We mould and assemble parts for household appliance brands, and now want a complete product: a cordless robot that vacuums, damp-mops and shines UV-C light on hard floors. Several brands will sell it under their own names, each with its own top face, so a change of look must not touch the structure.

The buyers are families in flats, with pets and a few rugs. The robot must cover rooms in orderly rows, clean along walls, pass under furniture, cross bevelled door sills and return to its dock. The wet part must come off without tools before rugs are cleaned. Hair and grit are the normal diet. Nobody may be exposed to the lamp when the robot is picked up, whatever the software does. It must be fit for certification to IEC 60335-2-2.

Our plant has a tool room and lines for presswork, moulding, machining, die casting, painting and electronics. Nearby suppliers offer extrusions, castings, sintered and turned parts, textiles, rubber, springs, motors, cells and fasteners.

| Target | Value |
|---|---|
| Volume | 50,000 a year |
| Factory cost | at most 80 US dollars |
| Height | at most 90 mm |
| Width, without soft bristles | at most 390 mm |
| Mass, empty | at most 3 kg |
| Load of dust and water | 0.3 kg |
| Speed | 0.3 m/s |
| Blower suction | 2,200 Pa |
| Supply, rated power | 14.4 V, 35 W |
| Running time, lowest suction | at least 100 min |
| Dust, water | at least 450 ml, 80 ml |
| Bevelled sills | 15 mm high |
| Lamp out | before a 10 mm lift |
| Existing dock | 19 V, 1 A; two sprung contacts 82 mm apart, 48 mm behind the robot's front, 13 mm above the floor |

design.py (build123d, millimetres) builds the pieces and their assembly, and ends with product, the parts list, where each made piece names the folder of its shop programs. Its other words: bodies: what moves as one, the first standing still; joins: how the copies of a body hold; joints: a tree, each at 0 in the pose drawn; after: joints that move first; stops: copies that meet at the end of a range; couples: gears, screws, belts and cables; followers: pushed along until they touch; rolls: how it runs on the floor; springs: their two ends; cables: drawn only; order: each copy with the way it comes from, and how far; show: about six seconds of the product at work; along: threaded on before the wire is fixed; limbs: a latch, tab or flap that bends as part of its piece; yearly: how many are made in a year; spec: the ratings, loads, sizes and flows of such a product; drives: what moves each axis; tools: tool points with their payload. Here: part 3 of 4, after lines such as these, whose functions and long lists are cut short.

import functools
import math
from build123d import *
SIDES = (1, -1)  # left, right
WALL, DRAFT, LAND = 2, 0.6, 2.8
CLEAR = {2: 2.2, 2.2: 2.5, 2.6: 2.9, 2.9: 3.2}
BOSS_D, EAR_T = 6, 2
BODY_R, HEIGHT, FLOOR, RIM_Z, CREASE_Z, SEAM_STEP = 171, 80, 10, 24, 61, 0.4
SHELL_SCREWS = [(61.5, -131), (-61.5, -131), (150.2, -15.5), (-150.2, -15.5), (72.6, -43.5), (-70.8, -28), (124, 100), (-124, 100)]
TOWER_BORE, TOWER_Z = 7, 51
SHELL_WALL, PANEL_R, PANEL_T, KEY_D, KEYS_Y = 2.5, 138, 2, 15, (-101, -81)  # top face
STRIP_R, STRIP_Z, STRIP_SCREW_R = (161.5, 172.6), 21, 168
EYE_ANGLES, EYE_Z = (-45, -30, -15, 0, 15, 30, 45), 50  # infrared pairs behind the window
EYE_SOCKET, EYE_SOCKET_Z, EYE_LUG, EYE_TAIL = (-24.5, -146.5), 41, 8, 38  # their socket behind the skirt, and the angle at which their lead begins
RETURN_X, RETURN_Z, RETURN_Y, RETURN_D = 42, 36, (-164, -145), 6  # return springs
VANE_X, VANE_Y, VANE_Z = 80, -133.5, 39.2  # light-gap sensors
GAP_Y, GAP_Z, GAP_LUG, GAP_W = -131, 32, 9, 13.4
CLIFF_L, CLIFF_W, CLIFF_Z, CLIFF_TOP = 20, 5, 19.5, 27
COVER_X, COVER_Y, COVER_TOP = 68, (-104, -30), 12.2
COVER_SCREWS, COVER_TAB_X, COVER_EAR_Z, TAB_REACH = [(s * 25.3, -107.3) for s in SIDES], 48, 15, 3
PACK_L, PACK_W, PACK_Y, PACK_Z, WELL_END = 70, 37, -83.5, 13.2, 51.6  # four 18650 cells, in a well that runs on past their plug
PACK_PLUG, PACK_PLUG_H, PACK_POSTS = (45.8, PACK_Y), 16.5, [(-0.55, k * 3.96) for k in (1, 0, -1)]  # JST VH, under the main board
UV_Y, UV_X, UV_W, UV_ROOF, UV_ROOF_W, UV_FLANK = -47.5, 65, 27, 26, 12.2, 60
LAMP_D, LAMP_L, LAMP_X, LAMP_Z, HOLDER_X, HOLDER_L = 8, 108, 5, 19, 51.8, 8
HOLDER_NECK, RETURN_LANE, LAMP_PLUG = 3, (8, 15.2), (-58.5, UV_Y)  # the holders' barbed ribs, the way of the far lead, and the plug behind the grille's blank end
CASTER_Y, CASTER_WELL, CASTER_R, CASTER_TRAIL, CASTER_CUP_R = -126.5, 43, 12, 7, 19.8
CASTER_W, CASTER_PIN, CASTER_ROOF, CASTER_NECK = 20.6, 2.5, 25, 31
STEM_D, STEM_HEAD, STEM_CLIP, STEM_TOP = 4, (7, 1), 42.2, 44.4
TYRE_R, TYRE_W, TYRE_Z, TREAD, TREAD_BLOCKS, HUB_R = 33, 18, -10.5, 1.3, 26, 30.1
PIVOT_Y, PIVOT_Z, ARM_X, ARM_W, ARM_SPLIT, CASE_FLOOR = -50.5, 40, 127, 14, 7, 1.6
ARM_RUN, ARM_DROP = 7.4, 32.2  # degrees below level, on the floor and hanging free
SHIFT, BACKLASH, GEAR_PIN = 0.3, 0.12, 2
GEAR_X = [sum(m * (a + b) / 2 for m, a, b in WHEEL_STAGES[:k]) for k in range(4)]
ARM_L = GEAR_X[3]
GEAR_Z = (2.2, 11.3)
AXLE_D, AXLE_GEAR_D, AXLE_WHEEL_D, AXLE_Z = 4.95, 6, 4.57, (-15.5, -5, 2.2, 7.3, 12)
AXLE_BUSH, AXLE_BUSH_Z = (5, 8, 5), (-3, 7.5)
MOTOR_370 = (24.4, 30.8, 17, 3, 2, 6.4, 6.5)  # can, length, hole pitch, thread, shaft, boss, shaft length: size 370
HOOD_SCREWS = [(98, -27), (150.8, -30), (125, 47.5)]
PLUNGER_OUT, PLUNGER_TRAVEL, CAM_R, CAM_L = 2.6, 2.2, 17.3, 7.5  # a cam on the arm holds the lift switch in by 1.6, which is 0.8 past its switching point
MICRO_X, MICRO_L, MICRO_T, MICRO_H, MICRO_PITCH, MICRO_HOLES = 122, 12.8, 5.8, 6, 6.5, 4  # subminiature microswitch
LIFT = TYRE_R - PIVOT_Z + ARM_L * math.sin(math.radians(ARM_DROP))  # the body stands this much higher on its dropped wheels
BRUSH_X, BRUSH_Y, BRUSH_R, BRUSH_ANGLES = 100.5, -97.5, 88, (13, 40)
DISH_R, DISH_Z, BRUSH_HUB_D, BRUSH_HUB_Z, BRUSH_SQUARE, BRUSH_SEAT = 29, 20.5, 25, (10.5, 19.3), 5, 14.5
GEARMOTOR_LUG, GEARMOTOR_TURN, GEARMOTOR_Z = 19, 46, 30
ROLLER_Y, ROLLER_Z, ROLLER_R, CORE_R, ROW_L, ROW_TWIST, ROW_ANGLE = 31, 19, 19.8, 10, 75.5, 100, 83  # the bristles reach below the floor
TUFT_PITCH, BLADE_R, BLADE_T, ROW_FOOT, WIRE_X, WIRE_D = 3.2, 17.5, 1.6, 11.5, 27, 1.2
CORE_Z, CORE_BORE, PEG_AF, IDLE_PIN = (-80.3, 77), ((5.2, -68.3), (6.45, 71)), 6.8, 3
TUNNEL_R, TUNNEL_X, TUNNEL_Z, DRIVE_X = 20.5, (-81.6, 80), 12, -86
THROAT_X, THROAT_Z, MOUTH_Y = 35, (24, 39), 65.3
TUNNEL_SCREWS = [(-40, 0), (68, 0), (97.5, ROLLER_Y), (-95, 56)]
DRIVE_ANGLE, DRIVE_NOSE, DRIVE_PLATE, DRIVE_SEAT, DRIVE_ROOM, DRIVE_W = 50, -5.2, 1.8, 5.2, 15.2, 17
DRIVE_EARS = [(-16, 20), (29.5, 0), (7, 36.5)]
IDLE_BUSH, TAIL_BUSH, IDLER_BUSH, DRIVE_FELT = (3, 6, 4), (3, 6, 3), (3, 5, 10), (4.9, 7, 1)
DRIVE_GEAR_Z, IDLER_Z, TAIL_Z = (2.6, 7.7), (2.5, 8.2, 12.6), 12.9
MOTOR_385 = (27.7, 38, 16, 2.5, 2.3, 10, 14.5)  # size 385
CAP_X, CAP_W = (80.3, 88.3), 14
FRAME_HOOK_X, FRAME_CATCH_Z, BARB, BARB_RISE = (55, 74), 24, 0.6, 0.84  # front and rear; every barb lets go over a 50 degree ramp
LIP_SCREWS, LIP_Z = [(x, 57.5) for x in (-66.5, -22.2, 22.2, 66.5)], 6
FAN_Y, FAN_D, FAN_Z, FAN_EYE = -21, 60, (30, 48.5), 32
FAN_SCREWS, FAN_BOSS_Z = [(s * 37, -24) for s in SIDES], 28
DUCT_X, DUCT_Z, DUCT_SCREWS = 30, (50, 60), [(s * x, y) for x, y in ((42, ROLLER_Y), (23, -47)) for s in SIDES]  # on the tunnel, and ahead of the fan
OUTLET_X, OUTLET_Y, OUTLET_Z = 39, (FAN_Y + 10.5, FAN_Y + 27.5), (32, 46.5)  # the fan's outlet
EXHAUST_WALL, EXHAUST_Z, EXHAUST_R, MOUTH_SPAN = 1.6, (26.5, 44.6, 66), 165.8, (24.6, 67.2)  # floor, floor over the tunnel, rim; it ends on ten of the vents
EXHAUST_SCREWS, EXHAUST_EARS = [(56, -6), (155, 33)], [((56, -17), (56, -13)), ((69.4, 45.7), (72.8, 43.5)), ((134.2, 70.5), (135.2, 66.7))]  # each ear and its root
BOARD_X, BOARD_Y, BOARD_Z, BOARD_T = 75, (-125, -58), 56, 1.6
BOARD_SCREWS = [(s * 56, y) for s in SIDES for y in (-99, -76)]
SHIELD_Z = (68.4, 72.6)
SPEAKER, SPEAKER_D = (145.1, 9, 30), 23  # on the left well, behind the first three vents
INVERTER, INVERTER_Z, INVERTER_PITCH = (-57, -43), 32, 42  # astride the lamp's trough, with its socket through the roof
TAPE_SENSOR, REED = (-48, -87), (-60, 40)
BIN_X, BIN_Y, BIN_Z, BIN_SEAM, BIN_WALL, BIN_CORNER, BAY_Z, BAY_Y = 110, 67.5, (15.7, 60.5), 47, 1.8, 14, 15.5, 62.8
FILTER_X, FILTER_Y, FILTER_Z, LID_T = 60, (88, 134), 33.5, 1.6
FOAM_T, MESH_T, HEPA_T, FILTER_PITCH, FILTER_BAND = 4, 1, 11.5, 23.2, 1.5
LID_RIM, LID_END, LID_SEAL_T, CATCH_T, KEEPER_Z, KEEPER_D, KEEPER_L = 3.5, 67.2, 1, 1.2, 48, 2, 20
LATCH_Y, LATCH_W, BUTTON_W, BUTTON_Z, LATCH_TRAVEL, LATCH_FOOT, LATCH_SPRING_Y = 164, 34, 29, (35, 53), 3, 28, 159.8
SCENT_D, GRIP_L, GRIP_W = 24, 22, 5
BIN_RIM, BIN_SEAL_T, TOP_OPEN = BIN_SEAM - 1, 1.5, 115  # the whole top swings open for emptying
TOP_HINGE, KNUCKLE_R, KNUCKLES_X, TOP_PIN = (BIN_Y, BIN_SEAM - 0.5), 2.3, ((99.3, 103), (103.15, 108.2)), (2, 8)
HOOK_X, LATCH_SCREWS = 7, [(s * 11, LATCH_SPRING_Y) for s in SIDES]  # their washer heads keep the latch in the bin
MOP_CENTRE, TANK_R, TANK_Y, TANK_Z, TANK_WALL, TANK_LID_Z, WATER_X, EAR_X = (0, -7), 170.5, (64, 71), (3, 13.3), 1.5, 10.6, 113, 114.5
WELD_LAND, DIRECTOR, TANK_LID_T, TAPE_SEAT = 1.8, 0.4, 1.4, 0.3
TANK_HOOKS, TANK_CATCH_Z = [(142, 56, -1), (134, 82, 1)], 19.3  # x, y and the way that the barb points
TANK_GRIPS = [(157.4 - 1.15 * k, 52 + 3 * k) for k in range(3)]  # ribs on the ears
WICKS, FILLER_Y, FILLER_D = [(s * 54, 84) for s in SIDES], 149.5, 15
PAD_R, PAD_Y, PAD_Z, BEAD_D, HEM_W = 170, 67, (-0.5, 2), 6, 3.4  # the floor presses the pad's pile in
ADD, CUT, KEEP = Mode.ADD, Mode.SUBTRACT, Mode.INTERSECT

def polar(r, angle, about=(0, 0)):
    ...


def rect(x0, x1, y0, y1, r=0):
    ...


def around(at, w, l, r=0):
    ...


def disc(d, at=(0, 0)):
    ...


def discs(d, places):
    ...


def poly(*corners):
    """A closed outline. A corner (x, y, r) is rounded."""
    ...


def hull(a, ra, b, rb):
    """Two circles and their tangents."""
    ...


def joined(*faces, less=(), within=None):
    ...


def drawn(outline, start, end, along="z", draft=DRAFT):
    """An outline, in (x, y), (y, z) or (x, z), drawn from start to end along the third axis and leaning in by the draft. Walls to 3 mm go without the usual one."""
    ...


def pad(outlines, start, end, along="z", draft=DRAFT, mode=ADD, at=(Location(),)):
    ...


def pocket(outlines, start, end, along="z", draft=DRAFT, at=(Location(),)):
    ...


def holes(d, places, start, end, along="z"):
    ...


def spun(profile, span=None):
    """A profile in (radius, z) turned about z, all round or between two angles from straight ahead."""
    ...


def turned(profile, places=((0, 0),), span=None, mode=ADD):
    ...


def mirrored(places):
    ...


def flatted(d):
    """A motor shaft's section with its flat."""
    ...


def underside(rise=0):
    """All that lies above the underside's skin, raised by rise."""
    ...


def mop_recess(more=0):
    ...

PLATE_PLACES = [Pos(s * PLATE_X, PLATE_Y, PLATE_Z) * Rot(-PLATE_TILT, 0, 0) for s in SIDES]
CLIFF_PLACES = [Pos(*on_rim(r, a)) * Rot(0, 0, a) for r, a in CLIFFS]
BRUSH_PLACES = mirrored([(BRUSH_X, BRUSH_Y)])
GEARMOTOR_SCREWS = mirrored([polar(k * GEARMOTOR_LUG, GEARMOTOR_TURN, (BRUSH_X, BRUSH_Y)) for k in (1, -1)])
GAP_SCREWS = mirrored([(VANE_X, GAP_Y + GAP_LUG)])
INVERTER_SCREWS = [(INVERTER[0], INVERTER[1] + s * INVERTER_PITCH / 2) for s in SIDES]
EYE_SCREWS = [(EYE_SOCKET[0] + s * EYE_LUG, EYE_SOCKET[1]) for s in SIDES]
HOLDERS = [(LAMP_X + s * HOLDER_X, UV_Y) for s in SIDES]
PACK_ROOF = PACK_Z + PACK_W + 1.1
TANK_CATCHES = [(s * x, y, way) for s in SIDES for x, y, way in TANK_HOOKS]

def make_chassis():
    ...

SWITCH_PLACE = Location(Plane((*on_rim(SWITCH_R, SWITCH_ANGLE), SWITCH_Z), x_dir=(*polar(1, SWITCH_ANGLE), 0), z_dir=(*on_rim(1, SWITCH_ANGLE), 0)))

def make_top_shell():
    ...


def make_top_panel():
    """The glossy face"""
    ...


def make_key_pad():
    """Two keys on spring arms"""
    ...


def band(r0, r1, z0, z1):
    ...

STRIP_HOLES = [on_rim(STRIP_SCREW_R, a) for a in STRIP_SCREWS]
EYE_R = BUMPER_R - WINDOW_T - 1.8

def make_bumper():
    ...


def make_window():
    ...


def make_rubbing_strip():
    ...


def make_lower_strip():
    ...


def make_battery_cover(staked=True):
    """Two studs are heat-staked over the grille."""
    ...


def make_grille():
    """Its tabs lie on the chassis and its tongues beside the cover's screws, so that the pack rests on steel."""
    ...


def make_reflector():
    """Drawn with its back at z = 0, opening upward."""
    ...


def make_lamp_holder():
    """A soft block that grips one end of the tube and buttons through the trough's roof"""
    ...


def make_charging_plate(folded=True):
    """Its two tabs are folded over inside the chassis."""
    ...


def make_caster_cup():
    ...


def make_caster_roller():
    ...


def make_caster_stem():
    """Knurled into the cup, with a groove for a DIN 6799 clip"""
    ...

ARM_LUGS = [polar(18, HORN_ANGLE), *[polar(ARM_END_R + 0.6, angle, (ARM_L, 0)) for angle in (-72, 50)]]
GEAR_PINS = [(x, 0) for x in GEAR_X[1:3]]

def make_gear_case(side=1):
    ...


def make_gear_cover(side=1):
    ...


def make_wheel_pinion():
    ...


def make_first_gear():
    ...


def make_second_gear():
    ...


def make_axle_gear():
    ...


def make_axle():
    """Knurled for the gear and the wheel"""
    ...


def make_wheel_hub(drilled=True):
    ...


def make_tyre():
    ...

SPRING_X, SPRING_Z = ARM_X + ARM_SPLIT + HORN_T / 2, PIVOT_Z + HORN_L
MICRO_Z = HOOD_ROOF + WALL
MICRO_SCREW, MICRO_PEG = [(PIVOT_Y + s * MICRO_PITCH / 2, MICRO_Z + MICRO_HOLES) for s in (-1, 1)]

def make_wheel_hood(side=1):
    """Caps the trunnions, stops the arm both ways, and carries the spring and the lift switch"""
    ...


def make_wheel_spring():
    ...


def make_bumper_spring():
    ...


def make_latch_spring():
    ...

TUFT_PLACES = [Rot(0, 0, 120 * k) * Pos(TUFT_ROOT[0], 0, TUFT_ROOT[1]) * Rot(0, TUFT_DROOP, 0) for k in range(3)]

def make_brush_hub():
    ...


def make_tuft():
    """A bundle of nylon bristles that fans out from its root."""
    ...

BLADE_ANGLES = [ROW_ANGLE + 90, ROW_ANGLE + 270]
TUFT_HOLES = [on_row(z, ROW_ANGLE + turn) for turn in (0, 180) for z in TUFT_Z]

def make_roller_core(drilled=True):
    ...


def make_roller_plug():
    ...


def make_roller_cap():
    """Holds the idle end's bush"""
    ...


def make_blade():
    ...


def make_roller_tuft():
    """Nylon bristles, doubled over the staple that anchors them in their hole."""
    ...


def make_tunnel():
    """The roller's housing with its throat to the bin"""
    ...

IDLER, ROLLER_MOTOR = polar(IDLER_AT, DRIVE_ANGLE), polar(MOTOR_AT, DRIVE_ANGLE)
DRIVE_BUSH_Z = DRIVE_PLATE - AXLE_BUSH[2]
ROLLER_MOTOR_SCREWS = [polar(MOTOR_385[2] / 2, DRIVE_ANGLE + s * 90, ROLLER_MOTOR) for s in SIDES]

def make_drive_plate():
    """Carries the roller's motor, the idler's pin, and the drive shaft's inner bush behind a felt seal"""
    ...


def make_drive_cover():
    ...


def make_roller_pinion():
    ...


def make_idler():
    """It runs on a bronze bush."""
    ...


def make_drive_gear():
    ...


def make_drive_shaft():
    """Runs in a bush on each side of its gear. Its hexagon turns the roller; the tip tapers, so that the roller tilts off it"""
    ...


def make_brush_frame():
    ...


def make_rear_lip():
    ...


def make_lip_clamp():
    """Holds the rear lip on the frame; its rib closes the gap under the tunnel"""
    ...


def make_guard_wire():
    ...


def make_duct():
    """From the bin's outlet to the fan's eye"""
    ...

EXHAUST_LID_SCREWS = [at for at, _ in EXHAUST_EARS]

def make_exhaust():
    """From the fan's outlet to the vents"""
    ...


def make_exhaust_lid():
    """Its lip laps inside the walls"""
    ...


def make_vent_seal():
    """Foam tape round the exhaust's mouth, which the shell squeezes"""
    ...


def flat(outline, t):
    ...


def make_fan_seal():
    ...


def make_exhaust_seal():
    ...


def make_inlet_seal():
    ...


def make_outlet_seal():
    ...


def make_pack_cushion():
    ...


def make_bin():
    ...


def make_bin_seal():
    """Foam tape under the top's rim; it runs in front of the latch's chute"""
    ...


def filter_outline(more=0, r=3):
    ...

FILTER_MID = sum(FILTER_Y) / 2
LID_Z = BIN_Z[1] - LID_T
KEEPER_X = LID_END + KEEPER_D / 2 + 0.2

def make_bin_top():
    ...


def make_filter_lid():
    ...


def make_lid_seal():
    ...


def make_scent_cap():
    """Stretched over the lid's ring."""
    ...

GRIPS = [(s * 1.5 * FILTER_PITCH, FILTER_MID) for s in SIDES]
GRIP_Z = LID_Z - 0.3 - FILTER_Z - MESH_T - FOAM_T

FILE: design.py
def make_filter_frame():
    with BuildPart() as part:
        pad(filter_outline(-0.85, 2), HEPA_T, 0)
        pocket(filter_outline(-2.3, 1), 0, HEPA_T - 1.4)
        pocket([around((k * FILTER_PITCH, FILTER_MID), FILTER_PITCH - 1.8, FILTER_Y[1] - FILTER_Y[0] - 6, 1) for k in range(-2, 3)], HEPA_T - 2, HEPA_T)
        # Two T-shaped grips to pull it out by; the shut lid keeps them down
        half = [(0.92, HEPA_T), (1, GRIP_Z - 1.4), (GRIP_W / 2, GRIP_Z - 1.4), (GRIP_W / 2, GRIP_Z, 0.5)]
        tee = drawn(poly(*half, *[(-c[0], *c[1:]) for c in half[::-1]]), -GRIP_L, GRIP_L, "y", 0) & drawn(around((0, 0), 10, GRIP_L), HEPA_T, GRIP_Z)
        add([Pos(*at) * tee for at in GRIPS])
    return part.part


def make_filter_seal():
    """Foam tape round the frame, so that no air passes the filter by"""
    with BuildPart() as part:
        pad(filter_outline(FILTER_BAND - 0.9, 2 + FILTER_BAND), HEPA_T - 2, HEPA_T - 8, draft=0)
        pocket(filter_outline(-0.85, 2), HEPA_T, 0)
    return part.part


def make_foam_filter():
    return flat(around((0, 0), 2 * FILTER_X, FILTER_Y[1] - FILTER_Y[0], 3), FOAM_T)


def make_mesh_filter():
    return flat(around((0, 0), 2 * FILTER_X, FILTER_Y[1] - FILTER_Y[0], 3), MESH_T)


def make_inlet_flap():
    """Glued along its top edge only: the suction swings the rest inward"""
    return flat(around((0, 0), 2 * THROAT_X + 2, THROAT_Z[1] - THROAT_Z[0] + 6, 2), 0.5)


def make_bin_latch():
    back, top = LATCH_Y + 2, BIN_Z[1] - BIN_WALL - 0.5
    with BuildPart() as part:
        pad(rect(-LATCH_W / 2, LATCH_W / 2, LATCH_FOOT, top, 1), LATCH_Y, back, "y")
        add(drawn(rect(-BUTTON_W / 2, BUTTON_W / 2, *BUTTON_Z, 3), back, BODY_R + 1, "y") & spun(band(0, BODY_R, 0, HEIGHT)))
        pocket(rect(-BUTTON_W / 2 + 2, BUTTON_W / 2 - 2, BUTTON_Z[0] + 2, BUTTON_Z[1] - 2, 2), BODY_R + 1, back, "y", 4)
        pad(poly((LATCH_Y, top - 2), (LATCH_Y - 2, top - 1.4), (LATCH_Y - 2, BIN_Z[1]), (back - 1, CREASE_Z + 2.3), (back, CREASE_Z + 2.3), (back, top - 2)), -HOOK_X, HOOK_X, "x", 0)
        pad(rect(2.5 - LATCH_SCREWS[0][0], LATCH_SCREWS[0][0] - 2.5, LATCH_FOOT, LATCH_FOOT + 2), LATCH_Y, LATCH_SPRING_Y - 3.4, "y")  # spring seat
    return part.part


# Mop

def tank_outline(t=0, x=180):
    return joined(rect(-x, x, TANK_Y[0] + t, 180), within=disc(2 * (TANK_R - t), MOP_CENTRE))


def tank_ear(s, t=0):
    low = [(EAR_X + t, 72), (EAR_X + t, 48 + t), (157.4 - t, 46.5 + t), (158.3 - t, 49 + t * 0.3), (149.4 - t, 72)]
    high = [(EAR_X + t - 0.3, 72), (EAR_X + t - 0.3, 39.5 + t), (160 - t, 31 + t), (163.6 - t, 37 + t * 0.3), (151 - t, 72)]
    with BuildPart() as part:
        for corners, z in ((low, TANK_Z[0] + 2 + t), (high, 21 + t)):
            with BuildSketch(Plane.XY.offset(z)):
                add(poly(*[(s * x, y) for x, y in corners]))
        loft(ruled=True)
    return part.part


def tank_slope(t=0):
    (top, foot), low = TANK_Y, TANK_Z[0] + t
    return drawn(poly((foot + 0.5 * t, low), (top + 1.3 * t - 1, low + 9 - t), (top + 1.3 * t - 1, 30), (190, 30), (190, low)), -190, 190, "x", 0)


def water_outline(more=0):
    return joined(rect(-WATER_X - more, WATER_X + more, TANK_Y[1] + 3 - more, 180), within=disc(2 * (TANK_R - 3.6 + more), MOP_CENTRE))


def clip_window(x, y, way, reach):
    return rect(x - 4.1, x + 4.1, y + way * 0.5, y + way * reach)


def tape_outline(kind, gap=0):
    front, rear = 75.5 - gap, 92 + gap
    if kind == "middle":
        return rect(-43.5 - gap, 43.5 + gap, front, rear, 1)
    if kind == "side":
        return joined(rect(64 - gap, 130, front, rear), within=disc(290 + 2 * gap, MOP_CENTRE))
    return joined(disc(333 + 2 * gap, MOP_CENTRE), less=[disc(300 - 2 * gap, MOP_CENTRE)], within=rect(10.5 - gap, 170, 72 - gap, 170))


def make_tank():
    low, high = TANK_Z
    with BuildPart() as chassis_room:
        add(underside(-0.3))
        pocket(mop_recess(-0.3), 0, high, draft=0)
        pad(rect(-BIN_X - 3.3, BIN_X + 3.3, 0, 180), high, 40, draft=0)
    with BuildPart() as part:
        add(drawn(tank_outline(), 21, low - 1) & tank_slope())
        add([tank_ear(s) for s in SIDES])
        pad([around((s * x, y), 2, 1.4) for s in SIDES for x, y in TANK_GRIPS], 21, low + 4)
        add(drawn(tank_outline(TANK_WALL), 22, low) & tank_slope(TANK_WALL), mode=CUT)
        add([tank_ear(s, TANK_WALL) for s in SIDES], mode=CUT)
        add(chassis_room.part, mode=CUT)
        # Water chamber of 100 ml, with a flat rim to weld on and posts under its lid
        pad(water_outline(WELD_LAND + 0.4), low + 1, TANK_LID_Z, draft=1)
        pocket(water_outline(), TANK_LID_Z, low + TANK_WALL, draft=1)
        pad(discs(3, mirrored([(14, 104), (14, 130), (60, 112)])), low + 1, TANK_LID_Z)
        pocket([around(at, 8, 5, 2) for at in WICKS], low - 0.5, low + 2)
        # Sunk seats for the hook tapes, and a sunk field round each ear's clip
        pocket([tape_outline("middle", 0.4)] + [seat for kind in ("side", "rim") for seat in (tape_outline(kind, 0.4), tape_outline(kind, 0.4).mirror(Plane.YZ))], low - 0.5, low + TAPE_SEAT)
        pocket([around((x, y + 0.5), 9, 12) for x, y, _ in TANK_CATCHES if y < TANK_Y[0]], low - 0.5, low + 2 + TAPE_SEAT)
        # Clips over their windows; a pull on the tank springs them free
        for x, y, way in TANK_CATCHES:
            foot, catch = low + (2.5 if y < TANK_Y[0] else 0.5), TANK_CATCH_Z + BARB * BARB_RISE
            clip = poly(*[(y + way * a, z) for a, z in [(0.65, foot), (0.85, TANK_CATCH_Z), (0.85 + BARB, catch), (0.85 + BARB, catch + 0.4), (0.3, catch + 2.6), (-0.7, catch + 2.6), (-1.2, foot)]])
            pocket(clip_window(x, y, way, 5), 0, foot + 2)
            add(drawn(clip, x - 5, x + 5, "x", 0) & drawn(around((x, y), 8.2, 8), 0, 30))
    return part.part


TANK_LID_TOP = TANK_LID_Z + DIRECTOR + TANK_LID_T


def make_tank_lid():
    """A lip locates it in the chamber. It is drawn standing on its energy director, which the ultrasonic weld melts down"""
    under, ridge = TANK_LID_Z + DIRECTOR, WELD_LAND / 2
    with BuildPart() as part:
        pad(water_outline(WELD_LAND), under, TANK_LID_TOP)
        add(drawn(water_outline(ridge + 0.4), under, TANK_LID_Z, draft=35) - drawn(water_outline(ridge - 0.4), under, TANK_LID_Z, draft=-35))
        pad(joined(water_outline(-0.12), less=[water_outline(-1.2)]), under, TANK_LID_Z - 1)
        pad(disc(FILLER_D + 4, (0, FILLER_Y)), under, under - 1.5)
        holes(FILLER_D, [(0, FILLER_Y)], under - 1.5, TANK_LID_TOP)
    return part.part


def make_fill_plug():
    r = FILLER_D / 2
    with BuildPart() as part:
        pad(rect(-10.5, 10.5, -9.5, 11.5, 2), 0, 1)
        turned([(r - 1.8, 0), (r + 0.25, 0), (r + 0.25, -3), (r + 0.6, -3.4), (r + 0.6, -3.7), (r - 0.5, -5), (r - 1.7, -5)])
        holes(1.3, [(0, 0)], 0, 2)  # lets air in as the water drips out
    return part.part


def make_wick():
    """Squeezed into the tank's floor, it meters the water to the pad."""
    return flat(around((0, 0), 8.8, 5.6, 2.3), 3)


def pad_outline(hem=0):
    with BuildSketch() as cloth:
        add(joined(rect(-180, 180, PAD_Y, 180), within=disc(2 * (PAD_R - hem), MOP_CENTRE)))
        fillet(cloth.vertices().group_by(Axis.Y)[0], 5 - hem)
    return cloth.face()


def make_pad():
    return flat(pad_outline(HEM_W), PAD_Z[1] - PAD_Z[0])


def make_board():
    with BuildPart() as part:
        pad(rect(-BOARD_X, BOARD_X, *BOARD_Y, 3), 0, BOARD_T)
        holes(3.2, BOARD_SCREWS, 0, BOARD_T)
        holes(1.7, [(PACK_PLUG[0] + x, PACK_PLUG[1] + y) for x, y in PACK_POSTS], 0, BOARD_T)
    return part.part


def make_shield():
    """Keeps dust and drips off the main board"""
    (hem, top), foot = SHIELD_Z, BOARD_Z + BOARD_T
    with BuildPart() as part:
        pad(rect(-BOARD_X - 1.5, BOARD_X + 1.5, BOARD_Y[0] - 1.5, BOARD_Y[1] + 1.5, 5), hem, top, draft=2)
        pocket(rect(-BOARD_X - 0.1, BOARD_X + 0.1, BOARD_Y[0] - 0.1, BOARD_Y[1] + 0.1, 3.6), hem, top - 1.4, draft=2)
        turned([(0, foot), (4.1, foot), (4.5, top - 0.5), (0, top - 0.5)], BOARD_SCREWS)
        turned([(0, foot + 1.4), (2.9, foot + 1.4), (3.3, top), (0, top)], BOARD_SCREWS, mode=CUT)
        holes(CLEAR[2.6], BOARD_SCREWS, foot, top)
        holes(6, [(0, y) for y in KEYS_Y], top - 2, top)
    return part.part


# Bought parts, to their catalogue sizes

def make_screw(d, length, head, high, point):
    """A pan head with a cross recess."""
    tip = d * (0.1 if point > 1 else 0.38)
    with BuildPart() as part:
        turned([(0, -length), (tip, -length), (d / 2, point - length), (d / 2, 0), (head / 2, 0), (head / 2, 0.55 * high), (0.32 * head, high), (0, high)])
        pocket([around((0, 0), 0.55 * head, 0.13 * head), around((0, 0), 0.13 * head, 0.55 * head)], 0.35 * high, high)
    return part.part


def make_tapping(d, length):
    return make_screw(d, length, 1.9 * d, 0.83 * d, 0.8 * d)


def make_washer_head(d, length, washer):
    with BuildPart() as part:
        add(make_tapping(d, length))
        pad(disc(washer), 0, 0.6)
    return part.part


def make_pin(d, length):
    with BuildPart() as part:
        turned([(0, 0), (0.4 * d, 0), (d / 2, 0.1 * d), (d / 2, length - 0.1 * d), (0.4 * d, length), (0, length)])
    return part.part


def make_bush(bore, d, length):
    with BuildPart() as part:
        turned([(bore / 2, 0), (d / 2 - 0.3, 0), (d / 2, 0.3), (d / 2, length - 0.3), (d / 2 - 0.3, length), (bore / 2, length)])
    return part.part


def make_clip():
    return flat(joined(disc(7), less=[disc(3.2), poly((0, 1.3), (4, 1.5), (4, -1.5), (0, -1.3))]), 0.6)


def make_motor(size, encoder=False):
    can, length, pitch, thread, shaft, boss, _ = size
    with BuildPart() as part:
        turned([(0, 1.5), (boss / 2, 1.5), (boss / 2, 0), (can / 2, 0, 1), (can / 2, -length, 0.6), (boss / 2, -length), (boss / 2, -length - 1.5), (0, -length - 1.5)])
        pad([around((s * (can / 2 - 3), 0), 0.6, 2.6) for s in SIDES], -length, -length - 3.5, draft=0)
        if encoder:
            pad(disc(can - 1), -length - 1.6, -length - 3)
            pad([around((0, -9), 13, 3.6), *[around(polar(8, a), 2.4, 2.4) for a in (45, 135)]], -length - 3, -length - 7.5, draft=0)
        holes(thread, [(0, s * pitch / 2) for s in SIDES], 0, -4)
        holes(shaft + 0.06, [(0, 0)], 2, -length - 4)
    return part.part

def make_rotor(size, encoder=False):
    _, length, _, _, shaft, _, out = size
    with BuildPart() as part:
        pad(disc(shaft), -length - 3.2, 1.6, draft=0)
        pad(disc(shaft + 1.5), 1.6, 2)
        pad(flatted(shaft), 2, out, draft=0)
        pad(disc(11), -length - 3.2, -length - 6.2) if encoder else pad(disc(shaft + 1.5), -length - 1.7, -length - 3.2)
    return part.part


def make_gearmotor():
    with BuildPart() as part:
        turned([(0, DISH_Z), (5, DISH_Z), (5, DISH_Z + WALL + 0.3), (14, DISH_Z + WALL + 0.3, 1), (14, 36, 1), (12.2, 36), (12.2, 54, 1), (3.2, 54), (3.2, 55.5), (0, 55.5)])
        pad(hull((-GEARMOTOR_LUG, 0), 3.6, (GEARMOTOR_LUG, 0), 3.6), GEARMOTOR_Z, GEARMOTOR_Z + EAR_T)
        pad([around((s * 9, 0), 0.6, 2.6) for s in SIDES], 54, 57)
        holes(CLEAR[2.6], [(s * GEARMOTOR_LUG, 0) for s in SIDES], GEARMOTOR_Z, GEARMOTOR_Z + EAR_T)
        turned([(0, DISH_Z), (3.7, DISH_Z), (3.7, 26), (11.2, 26), (11.2, 29.4), (0, 29.4)], mode=CUT)
    return part.part


def make_gearmotor_shaft():
    with BuildPart() as part:
        turned([(0, BRUSH_HUB_Z[1]), (3.6, BRUSH_HUB_Z[1]), (3.6, 26.2), (11, 26.2), (11, 29.2), (0, 29.2)])
        pad(around((0, 0), BRUSH_SQUARE, BRUSH_SQUARE, 0.5), BRUSH_SEAT, BRUSH_HUB_Z[1], draft=0)
        holes(2, [(0, 0)], BRUSH_SEAT, BRUSH_SEAT + 6)
    return part.part


def make_fan():
    r, (low, high) = FAN_D / 2, FAN_Z
    lugs, (front, rear) = [(x, y - FAN_Y) for x, y in FAN_SCREWS], [y - FAN_Y for y in OUTLET_Y]
    with BuildPart() as part:
        turned([(0, low - 4), (14, low - 4, 1), (14, low), (r, low, 3), (r, high, 3), (0, high)])
        pad(rect(0, OUTLET_X, front - 1.5, rear + 1.5), OUTLET_Z[0] - 1.5, OUTLET_Z[1] + 1.5, draft=0)
        pad([hull(at, 5, (at[0] * 0.7, at[1]), 5) for at in lugs], FAN_BOSS_Z + 1.5, FAN_BOSS_Z + 3)
        turned([(0, low + 1.5), (r - 1.5, low + 1.5, 2), (r - 1.5, high - 1.5, 2), (FAN_EYE / 2, high - 1.5), (FAN_EYE / 2, high), (0, high)], mode=CUT)
        pocket(rect(0, OUTLET_X, front, rear), *OUTLET_Z, draft=0)
        holes(5.5, lugs, FAN_BOSS_Z, FAN_BOSS_Z + 4)
        turned([(0, low - 3), (4.1, low - 3), (4.1, low - 0.8), (1.55, low - 0.8), (1.55, low + 2), (0, low + 2)], mode=CUT)
    return part.part


def make_impeller():
    low, high = FAN_Z[0] + 2.5, FAN_Z[1] - 2.2
    with BuildPart() as part:
        turned([(0, low - 5.3), (4, low - 5.3), (4, low - 3.5), (1.5, low - 3.5), (1.5, low), (25, low), (25, low + 1), (9, low + 1), (7, low + 7), (0, low + 8)])
        turned(band(FAN_EYE / 2 - 1, 25, high - 1, high))
        pad(poly(polar(12, 0), polar(18, 24), polar(24.8, 42), polar(24.8, 45), polar(17.5, 27.5), polar(12, 6)), low + 0.5, high - 0.5, draft=0, at=[Rot(0, 0, 40 * k) for k in range(9)])
    return part.part


def make_grommet():
    with BuildPart() as part:
        turned([(1.4, 0), (4.2, 0), (4.2, 1.5), (2.75, 1.5), (2.75, 3), (4.2, 3), (4.2, 4), (1.4, 4)])
    return part.part


def make_battery():
    with BuildPart() as part:
        pad(around((0, PACK_W / 2), PACK_W, PACK_W, 9), -PACK_L / 2, PACK_L / 2, "x", 0)
    return part.part


def make_pack_socket():
    """JST B3P-VH, hanging from z = 0: three posts at 3.96 and a wall with the ramp that the plug locks on."""
    with BuildPart() as part:
        pad(around((0, 0), 8.5, 11.8), 0, -3.2, draft=0)
        pad([around(post, 1.14, 1.14) for post in PACK_POSTS], 3.7, -10.9, draft=0)
        pad(poly((-4.25, -3.2), (-3.05, -3.2), (-3.05, -9.4), (-4.25, -9.4), (-4.85, -8.2), (-4.85, -7.6), (-4.25, -7.6)), -3, 3, "y", 0)
    return part.part


def make_pack_plug():
    """JST VHR-3N on the pack's lead. Its latch faces the pack's well."""
    latch = poly((-2.9, -13), (-2.9, -14.2), (-6, -14.2), (-6, -5.6), (-4.9, -5.6), (-4.3, -6.9), (-4.3, -7.55), (-5, -7.55), (-5, -13))
    with BuildPart() as part:
        pad(rect(-2.95, 4.25, -5.9, 5.9), -3.2, -PACK_PLUG_H, draft=0)
        pocket([around(post, 1.14, 1.14) for post in PACK_POSTS], -3.2, -11.4, draft=0)
        pad(latch, -2.5, 2.5, "y", 0)
    return part.part


def make_plug(width, length):
    """A keyed plug with its nose on z = 0. The contacts grip it in its socket."""
    with BuildPart() as part:
        pad(plug_section(width, 0.04), 0, -length, draft=0)
        pad(around((0, 0), 4.6, width + 1.2), 1 - length, -length, draft=0)
    return part.part


def plug_section(width, grip=0):
    return joined(around((0, 0), 3.6 + grip, width + grip), around((1.8, 0), 0.8, 1.6))


def make_eye_socket():
    with BuildPart() as part:
        pad(hull((-EYE_LUG, 0), 3, (EYE_LUG, 0), 3), 0, EAR_T)
        pad(around((0, 0), 6, 9), 0, 2 * (EYE_Z - EYE_SOCKET_Z) - 1, draft=0)
        pocket(Pos(0, EYE_Z - EYE_SOCKET_Z) * plug_section(13), -4.5, 0, "y", 0)
        holes(CLEAR[2.6], [(s * EYE_LUG, 0) for s in SIDES], 0, EAR_T)
    return part.part


def make_lamp():
    with BuildPart() as part:
        turned([(0, -LAMP_L / 2), (LAMP_D / 2, -LAMP_L / 2, 1), (LAMP_D / 2, LAMP_L / 2, 1), (0, LAMP_L / 2)])
    return part.part


def make_inverter():
    """The lamp's socket hangs under it."""
    socket = Pos(LAMP_PLUG[0] - INVERTER[0], LAMP_PLUG[1] - INVERTER[1])
    with BuildPart() as part:
        pad(around((0, 0), 16, INVERTER_PITCH + 7, 1), 0, 1.6)
        pad([around((0, -4), 14, 17, 1), disc(6.3, (3, 12)), around((-5, 12), 4, 7)], 1.6, 10, draft=0)
        pad(around((0, 0), 6, 10), 0, -9, draft=0, at=[socket])
        pocket(plug_section(7.5), -9, UV_ROOF + 1 - INVERTER_Z, draft=0, at=[socket])
        holes(CLEAR[2.6], [(0, s * INVERTER_PITCH / 2) for s in SIDES], 0, 2)
    return part.part


def make_speaker():
    with BuildPart() as part:
        turned([(0, -1.8), (6, -1.8), (9.5, 0), (SPEAKER_D / 2, 0), (SPEAKER_D / 2, 3), (10, 3), (5, 1.5), (0, 2.4)])
    return part.part


def make_cliff_sensor():
    with BuildPart() as part:
        pad(around((0, 0), CLIFF_L + 1.8, CLIFF_W + 1.4, 0.6), CLIFF_Z, CLIFF_TOP + 1, draft=-DRAFT)
        pad(around((0, 0), CLIFF_L - 0.4, CLIFF_W - 0.4, 2.2), CLIFF_Z, CLIFF_Z - 1.4)
        turned([(0, CLIFF_Z - 2.4), (1.6, CLIFF_Z - 2.4, 0.9), (1.6, CLIFF_Z), (0, CLIFF_Z)], [(-5, 0), (5, 0)])
    return part.part


def make_gap_sensor():
    with BuildPart() as part:
        pad(around((0, 0), GAP_W, 4.4), 0, 10, draft=0)
        pad(hull((0, 1), 3, (0, GAP_LUG), 3), 0, EAR_T)
        pocket(around((0, 0), 5, 6), 3, 10, draft=0)
        holes(CLEAR[2.6], [(0, GAP_LUG)], 0, EAR_T)
    return part.part


def make_eye_strip():
    with BuildPart() as part:
        turned(band(EYE_R - 0.8, EYE_R, EYE_Z - 7, EYE_Z + 7), span=(-50, 50))
        pad(discs(3, [(k * 2.2, EYE_Z) for k in SIDES]), -EYE_R + 0.4, -EYE_R - 1.5, "y", at=[Rot(0, 0, a) for a in EYE_ANGLES])
    return part.part


def make_lift_switch():
    with BuildPart() as part:
        pad(around((0, 0), MICRO_T, MICRO_L), 0, MICRO_H, draft=0)
        pad([around((0, y), 1, 0.5) for y in (-5, 5)], MICRO_H, MICRO_H + LAND)
        holes(CLEAR[2], [(s * MICRO_PITCH / 2, MICRO_HOLES) for s in SIDES], -MICRO_T, MICRO_T, "x")
        pocket(around((0, 0), 2.1, 2.1), 0, 1.1)
        pocket(around((0, 0), 3.1, 3.1), 1, 2 + PLUNGER_TRAVEL)
    return part.part


def make_lift_plunger():
    with BuildPart() as part:
        pad(poly((-1, 1.1), (-1, -PLUNGER_OUT, 0.9), (1, -PLUNGER_OUT, 0.9), (1, 1.1)), -1, 1, "x")
        pad(around((0, 0), 3, 3), 1, 2)
    return part.part


def make_main_switch():
    with BuildPart() as part:
        pad(around((0, 0), 21, 15), 0, 2)
        pad(around((0, 0), 19, 12.7), -11, 0, draft=0)
        pad(poly((-8.3, 2), (8.3, 2), (8.3, 5.1), (-8.3, 2.2)), -5, 5, "y", 0)
        pad([around((s * 3.5, 0), 0.8, 4.8) for s in SIDES], -17.1, -11, draft=0)
    return part.part


def make_small_sensor():
    with BuildPart() as part:
        pad(around((0, 0), 16, 9, 1), 0, 1.2)
        pad([around((-3, 0), 4, 3), around((5, 0), 4, 7)], 1.2, 4)
    return part.part


def make_pleats():
    x, count, high = FILTER_X - 2.42, 39, HEPA_T - 1.4
    zigzag = [(-x + 2 * x * k / (2 * count), (high - 2) * (k % 2)) for k in range(2 * count + 1)]
    with BuildPart() as part:
        pad(poly(*zigzag, *[(a, b + 2) for a, b in zigzag[::-1]]), FILTER_Y[0] + 2.5, FILTER_Y[1] - 2.5, "y", 0)
        pad(filter_outline(-2.42, 1.1), -1, HEPA_T, draft=0, mode=KEEP)
    return part.part


def make_tape(kind):
    """Hook-and-loop tape: the hooks stick to the tank and the loops are sewn to the pad."""
    return flat(tape_outline(kind), TANK_Z[0] + TAPE_SEAT - PAD_Z[1])


def make_hem():
    """The binding round the pad's curved edge."""
    return flat(joined(pad_outline(), less=[pad_outline(HEM_W)], within=rect(-180, 180, PAD_Y + 0.5, 180)), PAD_Z[1])


def make_bead():
    with BuildPart() as part:
        pad(joined(disc(BEAD_D, (PAD_Y - 1.7, BEAD_D / 2 + 0.2)), less=[rect(PAD_Y, 80, -1, PAD_Z[1])]), -EAR_X + 1, EAR_X - 1, "x", 0)
    return part.part



UP, OVER = Pos(0, 0, LIFT), Rot(180, 0, 0)
ARMS = [UP * Location(Plane((s * ARM_X, PIVOT_Y, PIVOT_Z), x_dir=(0, *polar(1, -ARM_DROP)), z_dir=(s, 0, 0))) for s in SIDES]
AXLES = [arm * Pos(ARM_L, 0) for arm in ARMS]
BRUSHES = [UP * Pos(*at) * Rot(0, 0, a) for at, a in zip(BRUSH_PLACES, BRUSH_ANGLES)]
ROLLER = UP * Location(Plane((0, ROLLER_Y, ROLLER_Z), x_dir=(0, 1, 0), z_dir=(1, 0, 0)))
DRIVE = UP * Location(Plane((DRIVE_X, ROLLER_Y, ROLLER_Z), x_dir=(0, -1, 0), z_dir=(-1, 0, 0)))
MESHED = Rot(0, 0, DRIVE_ANGLE + 180)
CASTER = UP * Pos(0, CASTER_Y)
MICROS = [UP * Pos(s * MICRO_X, PIVOT_Y, MICRO_Z) for s in SIDES]
ALONG_X, ALONG_Y, FACING = Rot(0, 90, 0), Rot(-90, 0, 0), Rot(90, 0, 0)


def at(x, y, z):
    return [x, y, z + LIFT]


def down(places, z):
    """Screws that are driven from above."""
    return [UP * Pos(x, y, z) for x, y in places]


def up(places, z):
    return [place * OVER for place in down(places, z)]


def copies(piece, places):
    return [place * piece for place in places]


def names(piece, last, first=1):
    return [f"{piece}-{k}" for k in range(first, last + 1)]


if __name__ == "__main__":
    short_screw, screw, long_screw = make_tapping(2.2, 6.5), make_tapping(2.6, 8), make_tapping(2.9, 9.5)
    side_tape, rim_tape = make_tape("side"), make_tape("rim")
    assembly = Compound(children=[
        UP * make_chassis(),  # Chassis-1
        UP * make_top_shell(),  # Top shell-1
        UP * Pos(0, 0, HEIGHT - PANEL_T) * make_top_panel(),  # Top panel-1
        UP * make_key_pad(),  # Key pad-1
        UP * SWITCH_PLACE * make_main_switch(),  # Main switch-1
        *copies(long_screw, up(SHELL_SCREWS, TOWER_Z - WALL)),  # Shell screw
        UP * make_bumper(),  # Bumper-1
        UP * make_window(),  # Window-1
        UP * make_rubbing_strip(),  # Rubbing strip-1
        UP * make_lower_strip(),  # Lower strip-1
        UP * make_eye_strip(),  # Eye strip-1
        UP * Pos(*EYE_SOCKET, EYE_SOCKET_Z) * make_eye_socket(),  # Eye socket-1
        UP * Pos(*EYE_SOCKET, EYE_Z) * ALONG_Y * make_plug(13, 9),  # Eye plug-1
        *copies(screw, down(EYE_SCREWS, EYE_SOCKET_Z + EAR_T)),  # Socket screw
        *copies(short_screw, up(STRIP_HOLES, STRIP_Z + 0.2)),  # Strip screw
        *copies(make_bumper_spring(), [UP * Pos(s * RETURN_X, RETURN_Y[0], RETURN_Z) * ALONG_Y for s in SIDES]),  # Bumper spring
        *copies(make_gap_sensor(), down(mirrored([(VANE_X, GAP_Y)]), GAP_Z)),  # Bump sensor
        *copies(screw, down(GAP_SCREWS, GAP_Z + EAR_T)),  # Sensor screw
        *copies(make_cliff_sensor(), [UP * place for place in CLIFF_PLACES]),  # Cliff sensor
        *copies(make_charging_plate(), [UP * place for place in PLATE_PLACES]),  # Charging plate
        UP * make_battery_cover(),  # Battery cover-1
        *copies(make_tapping(2.6, 9.5), up(COVER_SCREWS, COVER_TOP + 0.2)),  # Cover screw
        UP * Pos(0, PACK_Y, PACK_Z) * make_battery(),  # Battery-1
        UP * Pos(*PACK_PLUG, BOARD_Z) * make_pack_socket(),  # Pack socket-1
        UP * Pos(*PACK_PLUG, BOARD_Z) * make_pack_plug(),  # Pack plug-1
        UP * Pos(0, PACK_Y, PACK_ROOF - 1.5) * make_pack_cushion(),  # Pack cushion-1
        UP * Pos(0, 0, COVER_TOP) * make_grille(),  # Grille-1
        UP * Pos(LAMP_X, UV_Y, UV_ROOF) * OVER * make_reflector(),  # Reflector-1
        UP * Pos(LAMP_X, UV_Y, LAMP_Z) * ALONG_X * make_lamp(),  # Lamp-1
        UP * Pos(*LAMP_PLUG, UV_ROOF + 1) * make_plug(7.5, 9),  # Lamp plug-1
        *copies(make_lamp_holder(), [UP * Location(Plane((*place, LAMP_Z), x_dir=(0, s, 0), z_dir=(s, 0, 0))) for s, place in zip(SIDES, HOLDERS)]),  # Lamp holder
        UP * Pos(*INVERTER, INVERTER_Z) * make_inverter(),  # Inverter-1
        *copies(screw, down(INVERTER_SCREWS, INVERTER_Z + 1.6)),  # Inverter screw
        CASTER * make_caster_cup(),  # Caster cup-1
        CASTER * make_caster_stem(),  # Caster stem-1
        CASTER * Pos(0, 0, STEM_CLIP + 0.02) * make_clip(),  # Stem clip-1
        CASTER * Pos(0, -CASTER_TRAIL, CASTER_R) * ALONG_X * make_caster_roller(),  # Caster roller-1
        CASTER * Pos(-14, -CASTER_TRAIL, CASTER_R) * ALONG_X * make_pin(CASTER_PIN, 28),  # Caster pin-1
        ARMS[0] * make_gear_case(1),  # Left gear case-1
        ARMS[1] * make_gear_case(-1),  # Right gear case-1
        ARMS[0] * make_gear_cover(1),  # Left gear cover-1
        ARMS[1] * make_gear_cover(-1),  # Right gear cover-1
        *copies(short_screw, [arm * Pos(x, s * y, ARM_SPLIT + EAR_T) for s, arm in zip(SIDES, ARMS) for x, y in ARM_LUGS]),  # Case screw
        *copies(make_motor(MOTOR_370, True), [ARMS[0] * Rot(0, 0, 180), ARMS[1]]),  # Wheel motor
        *copies(make_rotor(MOTOR_370, True), ARMS),  # Wheel rotor
        *copies(make_screw(3, 5, 5.6, 2.4, 0.36), [arm * Pos(0, s * MOTOR_370[2] / 2, CASE_FLOOR) for arm in ARMS for s in SIDES]),  # Wheel motor screw
        *copies(make_wheel_pinion(), [arm * Pos(0, 0, GEAR_Z[0]) for arm in ARMS]),  # Wheel pinion
        *copies(make_first_gear(), [arm * Pos(GEAR_X[1], 0, GEAR_Z[0]) for arm in ARMS]),  # First gear
        *copies(make_second_gear(), [arm * Pos(GEAR_X[2], 0, GEAR_Z[1]) * OVER for arm in ARMS]),  # Second gear
        *copies(make_axle_gear(), [axle * Pos(0, 0, AXLE_Z[2]) for axle in AXLES]),  # Axle gear
        *copies(make_pin(GEAR_PIN, 14), [arm * Pos(*pin, -1) for arm in ARMS for pin in GEAR_PINS]),  # Gear pin
        *copies(make_axle(), AXLES),  # Axle
        *copies(make_bush(*AXLE_BUSH), [place for axle in AXLES for place in (axle * Pos(0, 0, AXLE_BUSH_Z[0]), axle * Pos(0, 0, AXLE_BUSH_Z[1]))]),  # Axle bush
        *copies(make_wheel_hub(), AXLES),  # Wheel hub
        *copies(make_tyre(), [AXLES[0] * Pos(0, 0, TYRE_Z), AXLES[1] * Pos(0, 0, TYRE_Z) * OVER]),  # Tyre
        UP * make_wheel_hood(1),  # Left hood-1
        UP * make_wheel_hood(-1),  # Right hood-1
        *copies(screw, down(mirrored(HOOD_SCREWS), PIVOT_Z + EAR_T)),  # Hood screw
        *copies(make_wheel_spring(), [UP * Pos(s * SPRING_X, PIVOT_Y, SPRING_Z) * ALONG_Y for s in SIDES]),  # Wheel spring
        *copies(make_lift_switch(), MICROS),  # Lift switch
        *copies(make_lift_plunger(), MICROS),  # Lift plunger
        *copies(make_tapping(2, 10), [UP * Pos(s * (MICRO_X + MICRO_T / 2), *MICRO_SCREW) * Rot(0, s * 90, 0) for s in SIDES]),  # Switch screw
        *copies(make_gearmotor(), [UP * Pos(*place) * Rot(0, 0, s * GEARMOTOR_TURN) for s, place in zip(SIDES, BRUSH_PLACES)]),  # Brush gearmotor
        *copies(make_gearmotor_shaft(), BRUSHES),  # Brush shaft
        *copies(screw, down(GEARMOTOR_SCREWS, GEARMOTOR_Z + EAR_T)),  # Gearmotor screw
        *copies(make_brush_hub(), BRUSHES),  # Brush hub
        *copies(make_tuft(), [brush * place for brush in BRUSHES for place in TUFT_PLACES]),  # Tuft
        *copies(make_screw(2, 6, 4, 1.6, 0.24), up(BRUSH_PLACES, BRUSH_SEAT - 1.5)),  # Brush screw
        UP * make_tunnel(),  # Tunnel-1
        *copies(screw, down(TUNNEL_SCREWS, ROLLER_Z + EAR_T)),  # Tunnel screw
        DRIVE * make_drive_plate(),  # Drive plate-1
        DRIVE * make_drive_cover(),  # Drive cover-1
        *copies(make_tapping(2.2, 9.5), [DRIVE * Pos(*ear, DRIVE_SEAT) for ear in DRIVE_EARS]),  # Drive screw
        DRIVE * Pos(*ROLLER_MOTOR) * MESHED * make_motor(MOTOR_385),  # Roller motor-1
        DRIVE * Pos(*ROLLER_MOTOR) * MESHED * make_rotor(MOTOR_385),  # Roller rotor-1
        *copies(make_screw(2.5, 5, 5, 2.1, 0.3), [DRIVE * Pos(*hole, DRIVE_PLATE) for hole in ROLLER_MOTOR_SCREWS]),  # Roller motor screw
        DRIVE * Pos(*ROLLER_MOTOR, IDLER_Z[1] - 0.5) * MESHED * make_roller_pinion(),  # Roller pinion-1
        DRIVE * Pos(*IDLER, IDLER_Z[2]) * MESHED * OVER * make_idler(),  # Idler-1
        DRIVE * Pos(*IDLER, IDLER_Z[0] + 0.05) * make_bush(IDLER_BUSH[0] + 0.04, *IDLER_BUSH[1:]),  # Idler bush-1
        DRIVE * Pos(*IDLER) * make_pin(IDLER_BUSH[0], 16),  # Idler pin-1
        DRIVE * MESHED * make_drive_gear(),  # Drive gear-1
        DRIVE * make_drive_shaft(),  # Drive shaft-1
        DRIVE * Pos(0, 0, DRIVE_BUSH_Z) * make_bush(*AXLE_BUSH),  # Drive bush-1
        DRIVE * Pos(0, 0, TAIL_Z) * make_bush(*TAIL_BUSH),  # Tail bush-1
        DRIVE * Pos(0, 0, DRIVE_BUSH_Z - DRIVE_FELT[2]) * flat(joined(disc(DRIVE_FELT[1]), less=[disc(DRIVE_FELT[0])]), DRIVE_FELT[2]),  # Drive felt-1
        ROLLER * make_roller_core(),  # Roller core-1
        ROLLER * make_roller_plug(),  # Roller plug-1
        ROLLER * Pos(0, 0, CORE_Z[1] - 4.3) * make_pin(IDLE_PIN, 14),  # Roller pin-1
        ROLLER * make_roller_cap(),  # Roller cap-1
        ROLLER * Pos(0, 0, CAP_X[0]) * make_bush(IDLE_BUSH[0] + 0.05, *IDLE_BUSH[1:]),  # Cap bush-1
        *copies(make_roller_tuft(), [ROLLER * hole for hole in TUFT_HOLES]),  # Roller tuft
        *copies(make_blade(), [ROLLER * Rot(0, 0, turn) for turn in BLADE_ANGLES]),  # Blade
        UP * make_brush_frame(),  # Brush frame-1
        UP * make_rear_lip(),  # Rear lip-1
        UP * make_lip_clamp(),  # Lip clamp-1
        *copies(short_screw, up(LIP_SCREWS, LIP_Z)),  # Lip screw
        *copies(make_guard_wire(), [UP * Pos(s * WIRE_X, 0) for s in SIDES]),  # Guard wire
        UP * Pos(0, FAN_Y) * make_fan(),  # Fan-1
        UP * Pos(0, FAN_Y) * make_impeller(),  # Impeller-1
        *copies(make_grommet(), down(FAN_SCREWS, FAN_BOSS_Z)),  # Fan grommet
        *copies(make_tapping(2.6, 9.5), down(FAN_SCREWS, FAN_BOSS_Z + 4)),  # Fan screw
        UP * Pos(0, FAN_Y, DUCT_Z[0] - 2.3) * make_fan_seal(),  # Fan seal-1
        UP * make_duct(),  # Duct-1
        *copies(screw, down(DUCT_SCREWS, DUCT_Z[0] + EAR_T)),  # Duct screw
        UP * make_exhaust(),  # Exhaust-1
        UP * make_exhaust_lid(),  # Exhaust lid-1
        UP * Pos(OUTLET_X - 0.9, sum(OUTLET_Y) / 2, sum(OUTLET_Z) / 2) * Rot(0, -DRAFT, 0) * Rot(90, 90, 0) * make_exhaust_seal(),  # Exhaust seal-1
        UP * make_vent_seal(),  # Vent seal-1
        *copies(screw, down(EXHAUST_SCREWS, EXHAUST_Z[0] + EXHAUST_WALL)),  # Exhaust screw
        *copies(short_screw, down(EXHAUST_LID_SCREWS, EXHAUST_Z[2] + EXHAUST_WALL)),  # Exhaust lid screw
        UP * Pos(0, 0, BOARD_Z) * make_board(),  # Main board-1
        UP * make_shield(),  # Shield-1
        *copies(make_tapping(2.6, 9.5), down(BOARD_SCREWS, BOARD_Z + BOARD_T + 1.4)),  # Board screw
        UP * Pos(*SPEAKER) * Rot(0, 90 - DRAFT, 0) * Pos(0, 0, 1.8) * make_speaker(),  # Speaker-1
        UP * Pos(*TAPE_SENSOR, COVER_TOP + 0.1 + WALL) * Rot(0, 0, 90) * make_small_sensor(),  # Tape sensor-1
        UP * Pos(REED[0], BAY_Y + 0.22, REED[1]) * Rot(89.5, 0, 0) * make_small_sensor(),  # Bin sensor-1
        UP * make_bin(),  # Bin-1
        UP * make_bin_top(),  # Bin top-1
        UP * Pos(0, 0, BIN_SEAM - BIN_SEAL_T) * make_bin_seal(),  # Bin seal-1
        *copies(make_pin(*TOP_PIN), [UP * Pos(s * KNUCKLES_X[1][1], *TOP_HINGE) * Rot(0, -s * 90, 0) for s in SIDES]),  # Top pin
        UP * Pos(REED[0], BIN_Y + BIN_WALL + 0.07, REED[1]) * ALONG_Y * flat(disc(6), 3),  # Bin magnet-1
        UP * Pos(0, BIN_Y + 0.2, sum(THROAT_Z) / 2) * FACING * make_inlet_seal(),  # Inlet seal-1
        UP * Pos(0, BIN_Y + 0.1, sum(DUCT_Z) / 2 - 0.3) * FACING * make_outlet_seal(),  # Outlet seal-1
        UP * Pos(0, BIN_Y + BIN_WALL + 0.64, sum(THROAT_Z) / 2 + 1.5) * Rot(90 + DRAFT, 0, 0) * make_inlet_flap(),  # Inlet flap-1
        UP * Pos(0, FILTER_MID, FILTER_Z) * make_mesh_filter(),  # Mesh filter-1
        UP * Pos(0, FILTER_MID, FILTER_Z + MESH_T) * make_foam_filter(),  # Foam filter-1
        UP * Pos(0, 0, FILTER_Z + MESH_T + FOAM_T) * make_filter_frame(),  # Filter frame-1
        UP * Pos(0, 0, FILTER_Z + MESH_T + FOAM_T) * make_pleats(),  # Pleats-1
        UP * Pos(0, 0, FILTER_Z + MESH_T + FOAM_T) * make_filter_seal(),  # Filter seal-1
        UP * make_filter_lid(),  # Filter lid-1
        UP * Pos(0, FILTER_MID, LID_Z - LID_SEAL_T) * make_lid_seal(),  # Lid seal-1
        UP * Pos(KEEPER_X, FILTER_MID - KEEPER_L / 2, KEEPER_Z) * ALONG_Y * make_pin(KEEPER_D, KEEPER_L),  # Lid keeper-1
        UP * Pos(0, FILTER_MID, LID_Z) * make_scent_cap(),  # Scent cap-1
        UP * Pos(0, FILTER_MID, LID_Z - 3.1) * flat(disc(SCENT_D - 1), 2.9),  # Scent tablet-1
        UP * make_bin_latch(),  # Bin latch-1
        UP * Pos(0, LATCH_SPRING_Y, BIN_Z[0] + BIN_WALL) * make_latch_spring(),  # Latch spring-1
        *copies(make_washer_head(2.2, 6.5, 7), down(LATCH_SCREWS, LATCH_FOOT + 2)),  # Latch screw
        UP * make_tank(),  # Tank-1
        UP * make_tank_lid(),  # Tank lid-1
        UP * Pos(0, FILLER_Y, TANK_LID_TOP) * make_fill_plug(),  # Fill plug-1
        *copies(make_wick(), down(WICKS, PAD_Z[1])),  # Wick
        UP * Pos(0, 0, PAD_Z[1]) * make_tape("middle"),  # Middle tape-1
        *copies(side_tape, [UP * Pos(0, 0, PAD_Z[1]), UP * Pos(0, 0, TANK_Z[0] + TAPE_SEAT) * Rot(0, 180, 0)]),  # Side tape
        *copies(rim_tape, [UP * Pos(0, 0, PAD_Z[1]), UP * Pos(0, 0, TANK_Z[0] + TAPE_SEAT) * Rot(0, 180, 0)]),  # Rim tape
        UP * Pos(0, 0, PAD_Z[0]) * make_pad(),  # Pad-1
        UP * make_hem(),  # Pad hem-1
        UP * make_bead(),  # Pad bead-1
    ])


BLACK, WHITE, TURQUOISE, SMOKE = "#1b1b1d plastic", "#e4e6ee plastic", "#14b4d2 plastic", "#3b4142 plastic"
POM, X_AXIS, Y_AXIS, Z_AXIS = "acetal (POM)", [1, 0, 0], [0, 1, 0], [0, 0, 1]
ABOVE, BELOW, AHEAD, BEHIND, LEFT, RIGHT = Z_AXIS, [0, 0, -1], [0, -1, 0], Y_AXIS, X_AXIS, [-1, 0, 0]
HANDS = [(1, "left", 1), (2, "right", -1)]
ARM_TRAVEL = ARM_DROP - ARM_RUN

MADE = {
    ("ABS", BLACK): ["Chassis", "Lower strip", "Battery cover", "Left gear case", "Right gear case", "Left gear cover", "Right gear cover", "Wheel hub", "Left hood", "Right hood", "Tunnel", "Drive plate", "Drive cover", "Lip clamp", "Duct", "Exhaust", "Exhaust lid"],
    ("ABS", WHITE): ["Top shell", "Bumper", "Key pad"],
    ("ABS", TURQUOISE): ["Brush frame", "Roller core", "Roller plug", "Roller cap", "Filter frame", "Bin latch"],
    ("ABS", SMOKE): ["Tank", "Tank lid"],
    ("PC", WHITE): ["Top panel"],
    ("PC", "#2a2426 plastic"): ["Window"],
    ("PC", SMOKE): ["Bin", "Bin top", "Filter lid"],
    ("PP", TURQUOISE): ["Brush hub"],
    ("PP", "#dfe3e0 plastic"): ["Shield"],
    (POM, TURQUOISE): ["Caster cup"],
    (POM, "white plastic"): ["Wheel pinion", "Second gear", "Roller pinion", "Drive gear"],
    ("PA6", "#e8dfc4 plastic"): ["First gear", "Axle gear", "Idler"],
    ("PA6", BLACK): ["Caster roller"],
    ("TPE", "#303031 plastic"): ["Tyre"],
    ("rubber EPDM", "black rubber"): ["Rubbing strip", "Rear lip", "Inlet flap"],
    ("rubber NBR", TURQUOISE): ["Blade"],
    ("silicone", "#d8d8d8 plastic"): ["Lamp holder", "Scent cap"],
    ("silicone", TURQUOISE): ["Fill plug"],
    ("foam", "#2c2c2c plastic"): ["Fan seal", "Exhaust seal", "Inlet seal", "Outlet seal", "Lid seal", "Pack cushion", "Foam filter"],
    ("felt", "#bfbfbf plastic"): ["Wick"],
    ("fabric", "#a6c6e2 plastic"): ["Pad"],
    ("fabric", "white plastic"): ["Mesh filter"],
    ("brass C260", "nickel"): ["Charging plate"],
    ("stainless steel 304", "stainless steel"): ["Grille", "Guard wire", "Latch spring"],
    ("aluminium 1050-H14", "aluminium"): ["Reflector"],
    ("cold-heading steel C10C", "nickel"): ["Axle", "Caster stem", "Drive shaft"],
    ("spring steel", "zinc steel"): ["Wheel spring", "Bumper spring"],
    ("FR4", "green"): ["Main board"],
}
STANDARD = {
    "TAPPING 2.2x6.5": ["Strip screw", "Case screw", "Lip screw", "Exhaust lid screw"], "TAPPING 2.2x9.5": ["Drive screw"], "TAPPING 2x10": ["Switch screw"],
    "TAPPING 2.6x8": ["Sensor screw", "Inverter screw", "Socket screw", "Hood screw", "Gearmotor screw", "Tunnel screw", "Duct screw", "Exhaust screw"],
    "TAPPING 2.6x9.5": ["Fan screw", "Board screw", "Cover screw"], "TAPPING 2.9x9.5": ["Shell screw"],
    "ISO7045 M3x5": ["Wheel motor screw"], "ISO7045 M2.5x5": ["Roller motor screw"],  # both set with thread locker
    "ISO7045 M2x6": ["Brush screw"],
    "ISO2338 2x14": ["Gear pin"], "ISO2338 3x16": ["Idler pin"], "ISO2338 2x20": ["Lid keeper"], "ISO2338 2.5x28": ["Caster pin"], "ISO2338 3x14": ["Roller pin"],
    "DIN6799 3.2": ["Stem clip"], "MAGNET 6x3": ["Bin magnet"], "SWITCH rocker": ["Main switch"],
}


def bought(name, material, finish, grams, **more):
    return {"bought": name, "material": material, "finish": finish, "grams": grams, **more}


def tapped(size, pitch):
    return [{"male": False, "d": size[3], "pitch": pitch, "from": [0, s * size[2] / 2, 0], "to": [0, s * size[2] / 2, -4]} for s in SIDES]


WHEEL_MOTOR = "DC motor 370, 12 V 4800 rpm, 2.6 mNm rated, 14 mNm stall, with Hall encoder"
BRUSH_MOTOR = "DC gear motor 12 V 1 W, 60:1, 150 rpm"
MAIN_MOTOR = "DC motor 385, 14.4 V 10500 rpm, 7 mNm rated, 40 mNm stall"
BLOWER = "brushless blower motor 14.4 V 20 W with fan impeller and volute, 2200 Pa, PWM input and speed output"
MICROSWITCH = "subminiature microswitch for cam operation, normally open, 30 V 1 A, 0.8 pre-travel, 2.2 stroke"
TAPE = "hook-and-loop tape, adhesive hooks and sew-on loops, cut to shape"
PIECES = {
    **{name: {"folder": name.lower().replace(" ", "_"), "material": material, "finish": finish} for (material, finish), group in MADE.items() for name in group},
    **{name: {"bought": size} for size, group in STANDARD.items() for name in group},
    "Wheel motor": bought(WHEEL_MOTOR, "steel", "zinc steel", 54, threads=tapped(MOTOR_370, 0.5)),
    "Wheel rotor": bought(WHEEL_MOTOR, "steel", "steel", 3),
    "Roller motor": bought(MAIN_MOTOR, "steel", "zinc steel", 75, threads=tapped(MOTOR_385, 0.45)),
    "Roller rotor": bought(MAIN_MOTOR, "steel", "steel", 2),
    "Brush gearmotor": bought(BRUSH_MOTOR, "steel", "zinc steel", 42),
    "Brush shaft": bought(BRUSH_MOTOR, POM, BLACK, 4, threads=[{"male": False, "d": 2, "pitch": 0.4, "from": [0, 0, BRUSH_SEAT], "to": [0, 0, BRUSH_SEAT + 6]}]),
    "Fan": bought(BLOWER, "PC-ABS", BLACK, 75),
    "Impeller": bought(BLOWER, "PA6-GF30", "grey plastic", 30),
    "Fan grommet": bought("silicone isolating grommet 5.5 x 1.5 with a bonded spacer sleeve", "silicone", "grey rubber", 0.3),
    "Pack socket": bought("connector JST B3P-VH, three-way locking header 10 A", "PA6", "white plastic", 1),
    "Pack plug": bought("connector JST VHR-3N, three-way locking plug 10 A", "PA6", "white plastic", 1.5),
    "Eye socket": bought("connector, six-way keyed chassis socket at 2 mm pitch, 1 A", "PA6", "white plastic", 1),
    "Eye plug": bought("connector, six-way keyed plug at 2 mm pitch, 1 A", "PA6", "white plastic", 0.5),
    "Lamp plug": bought("connector, two-way keyed high-voltage plug 1400 V, on PTFE leads", "PBT-GF30", "white plastic", 0.5),
    "Latch screw": bought("washer-head thread-forming screw 2.2 x 6.5, head 7", "stainless steel 304", "stainless steel", 0.4, threads=[{"male": True, "d": 2.2, "pitch": -0.8, "from": [0, 0, 0], "to": [0, 0, -6.5]}]),
    "Top pin": bought("half-length grooved pin ISO 8745 2 x 8", "stainless steel 304", "stainless steel", 0.2),
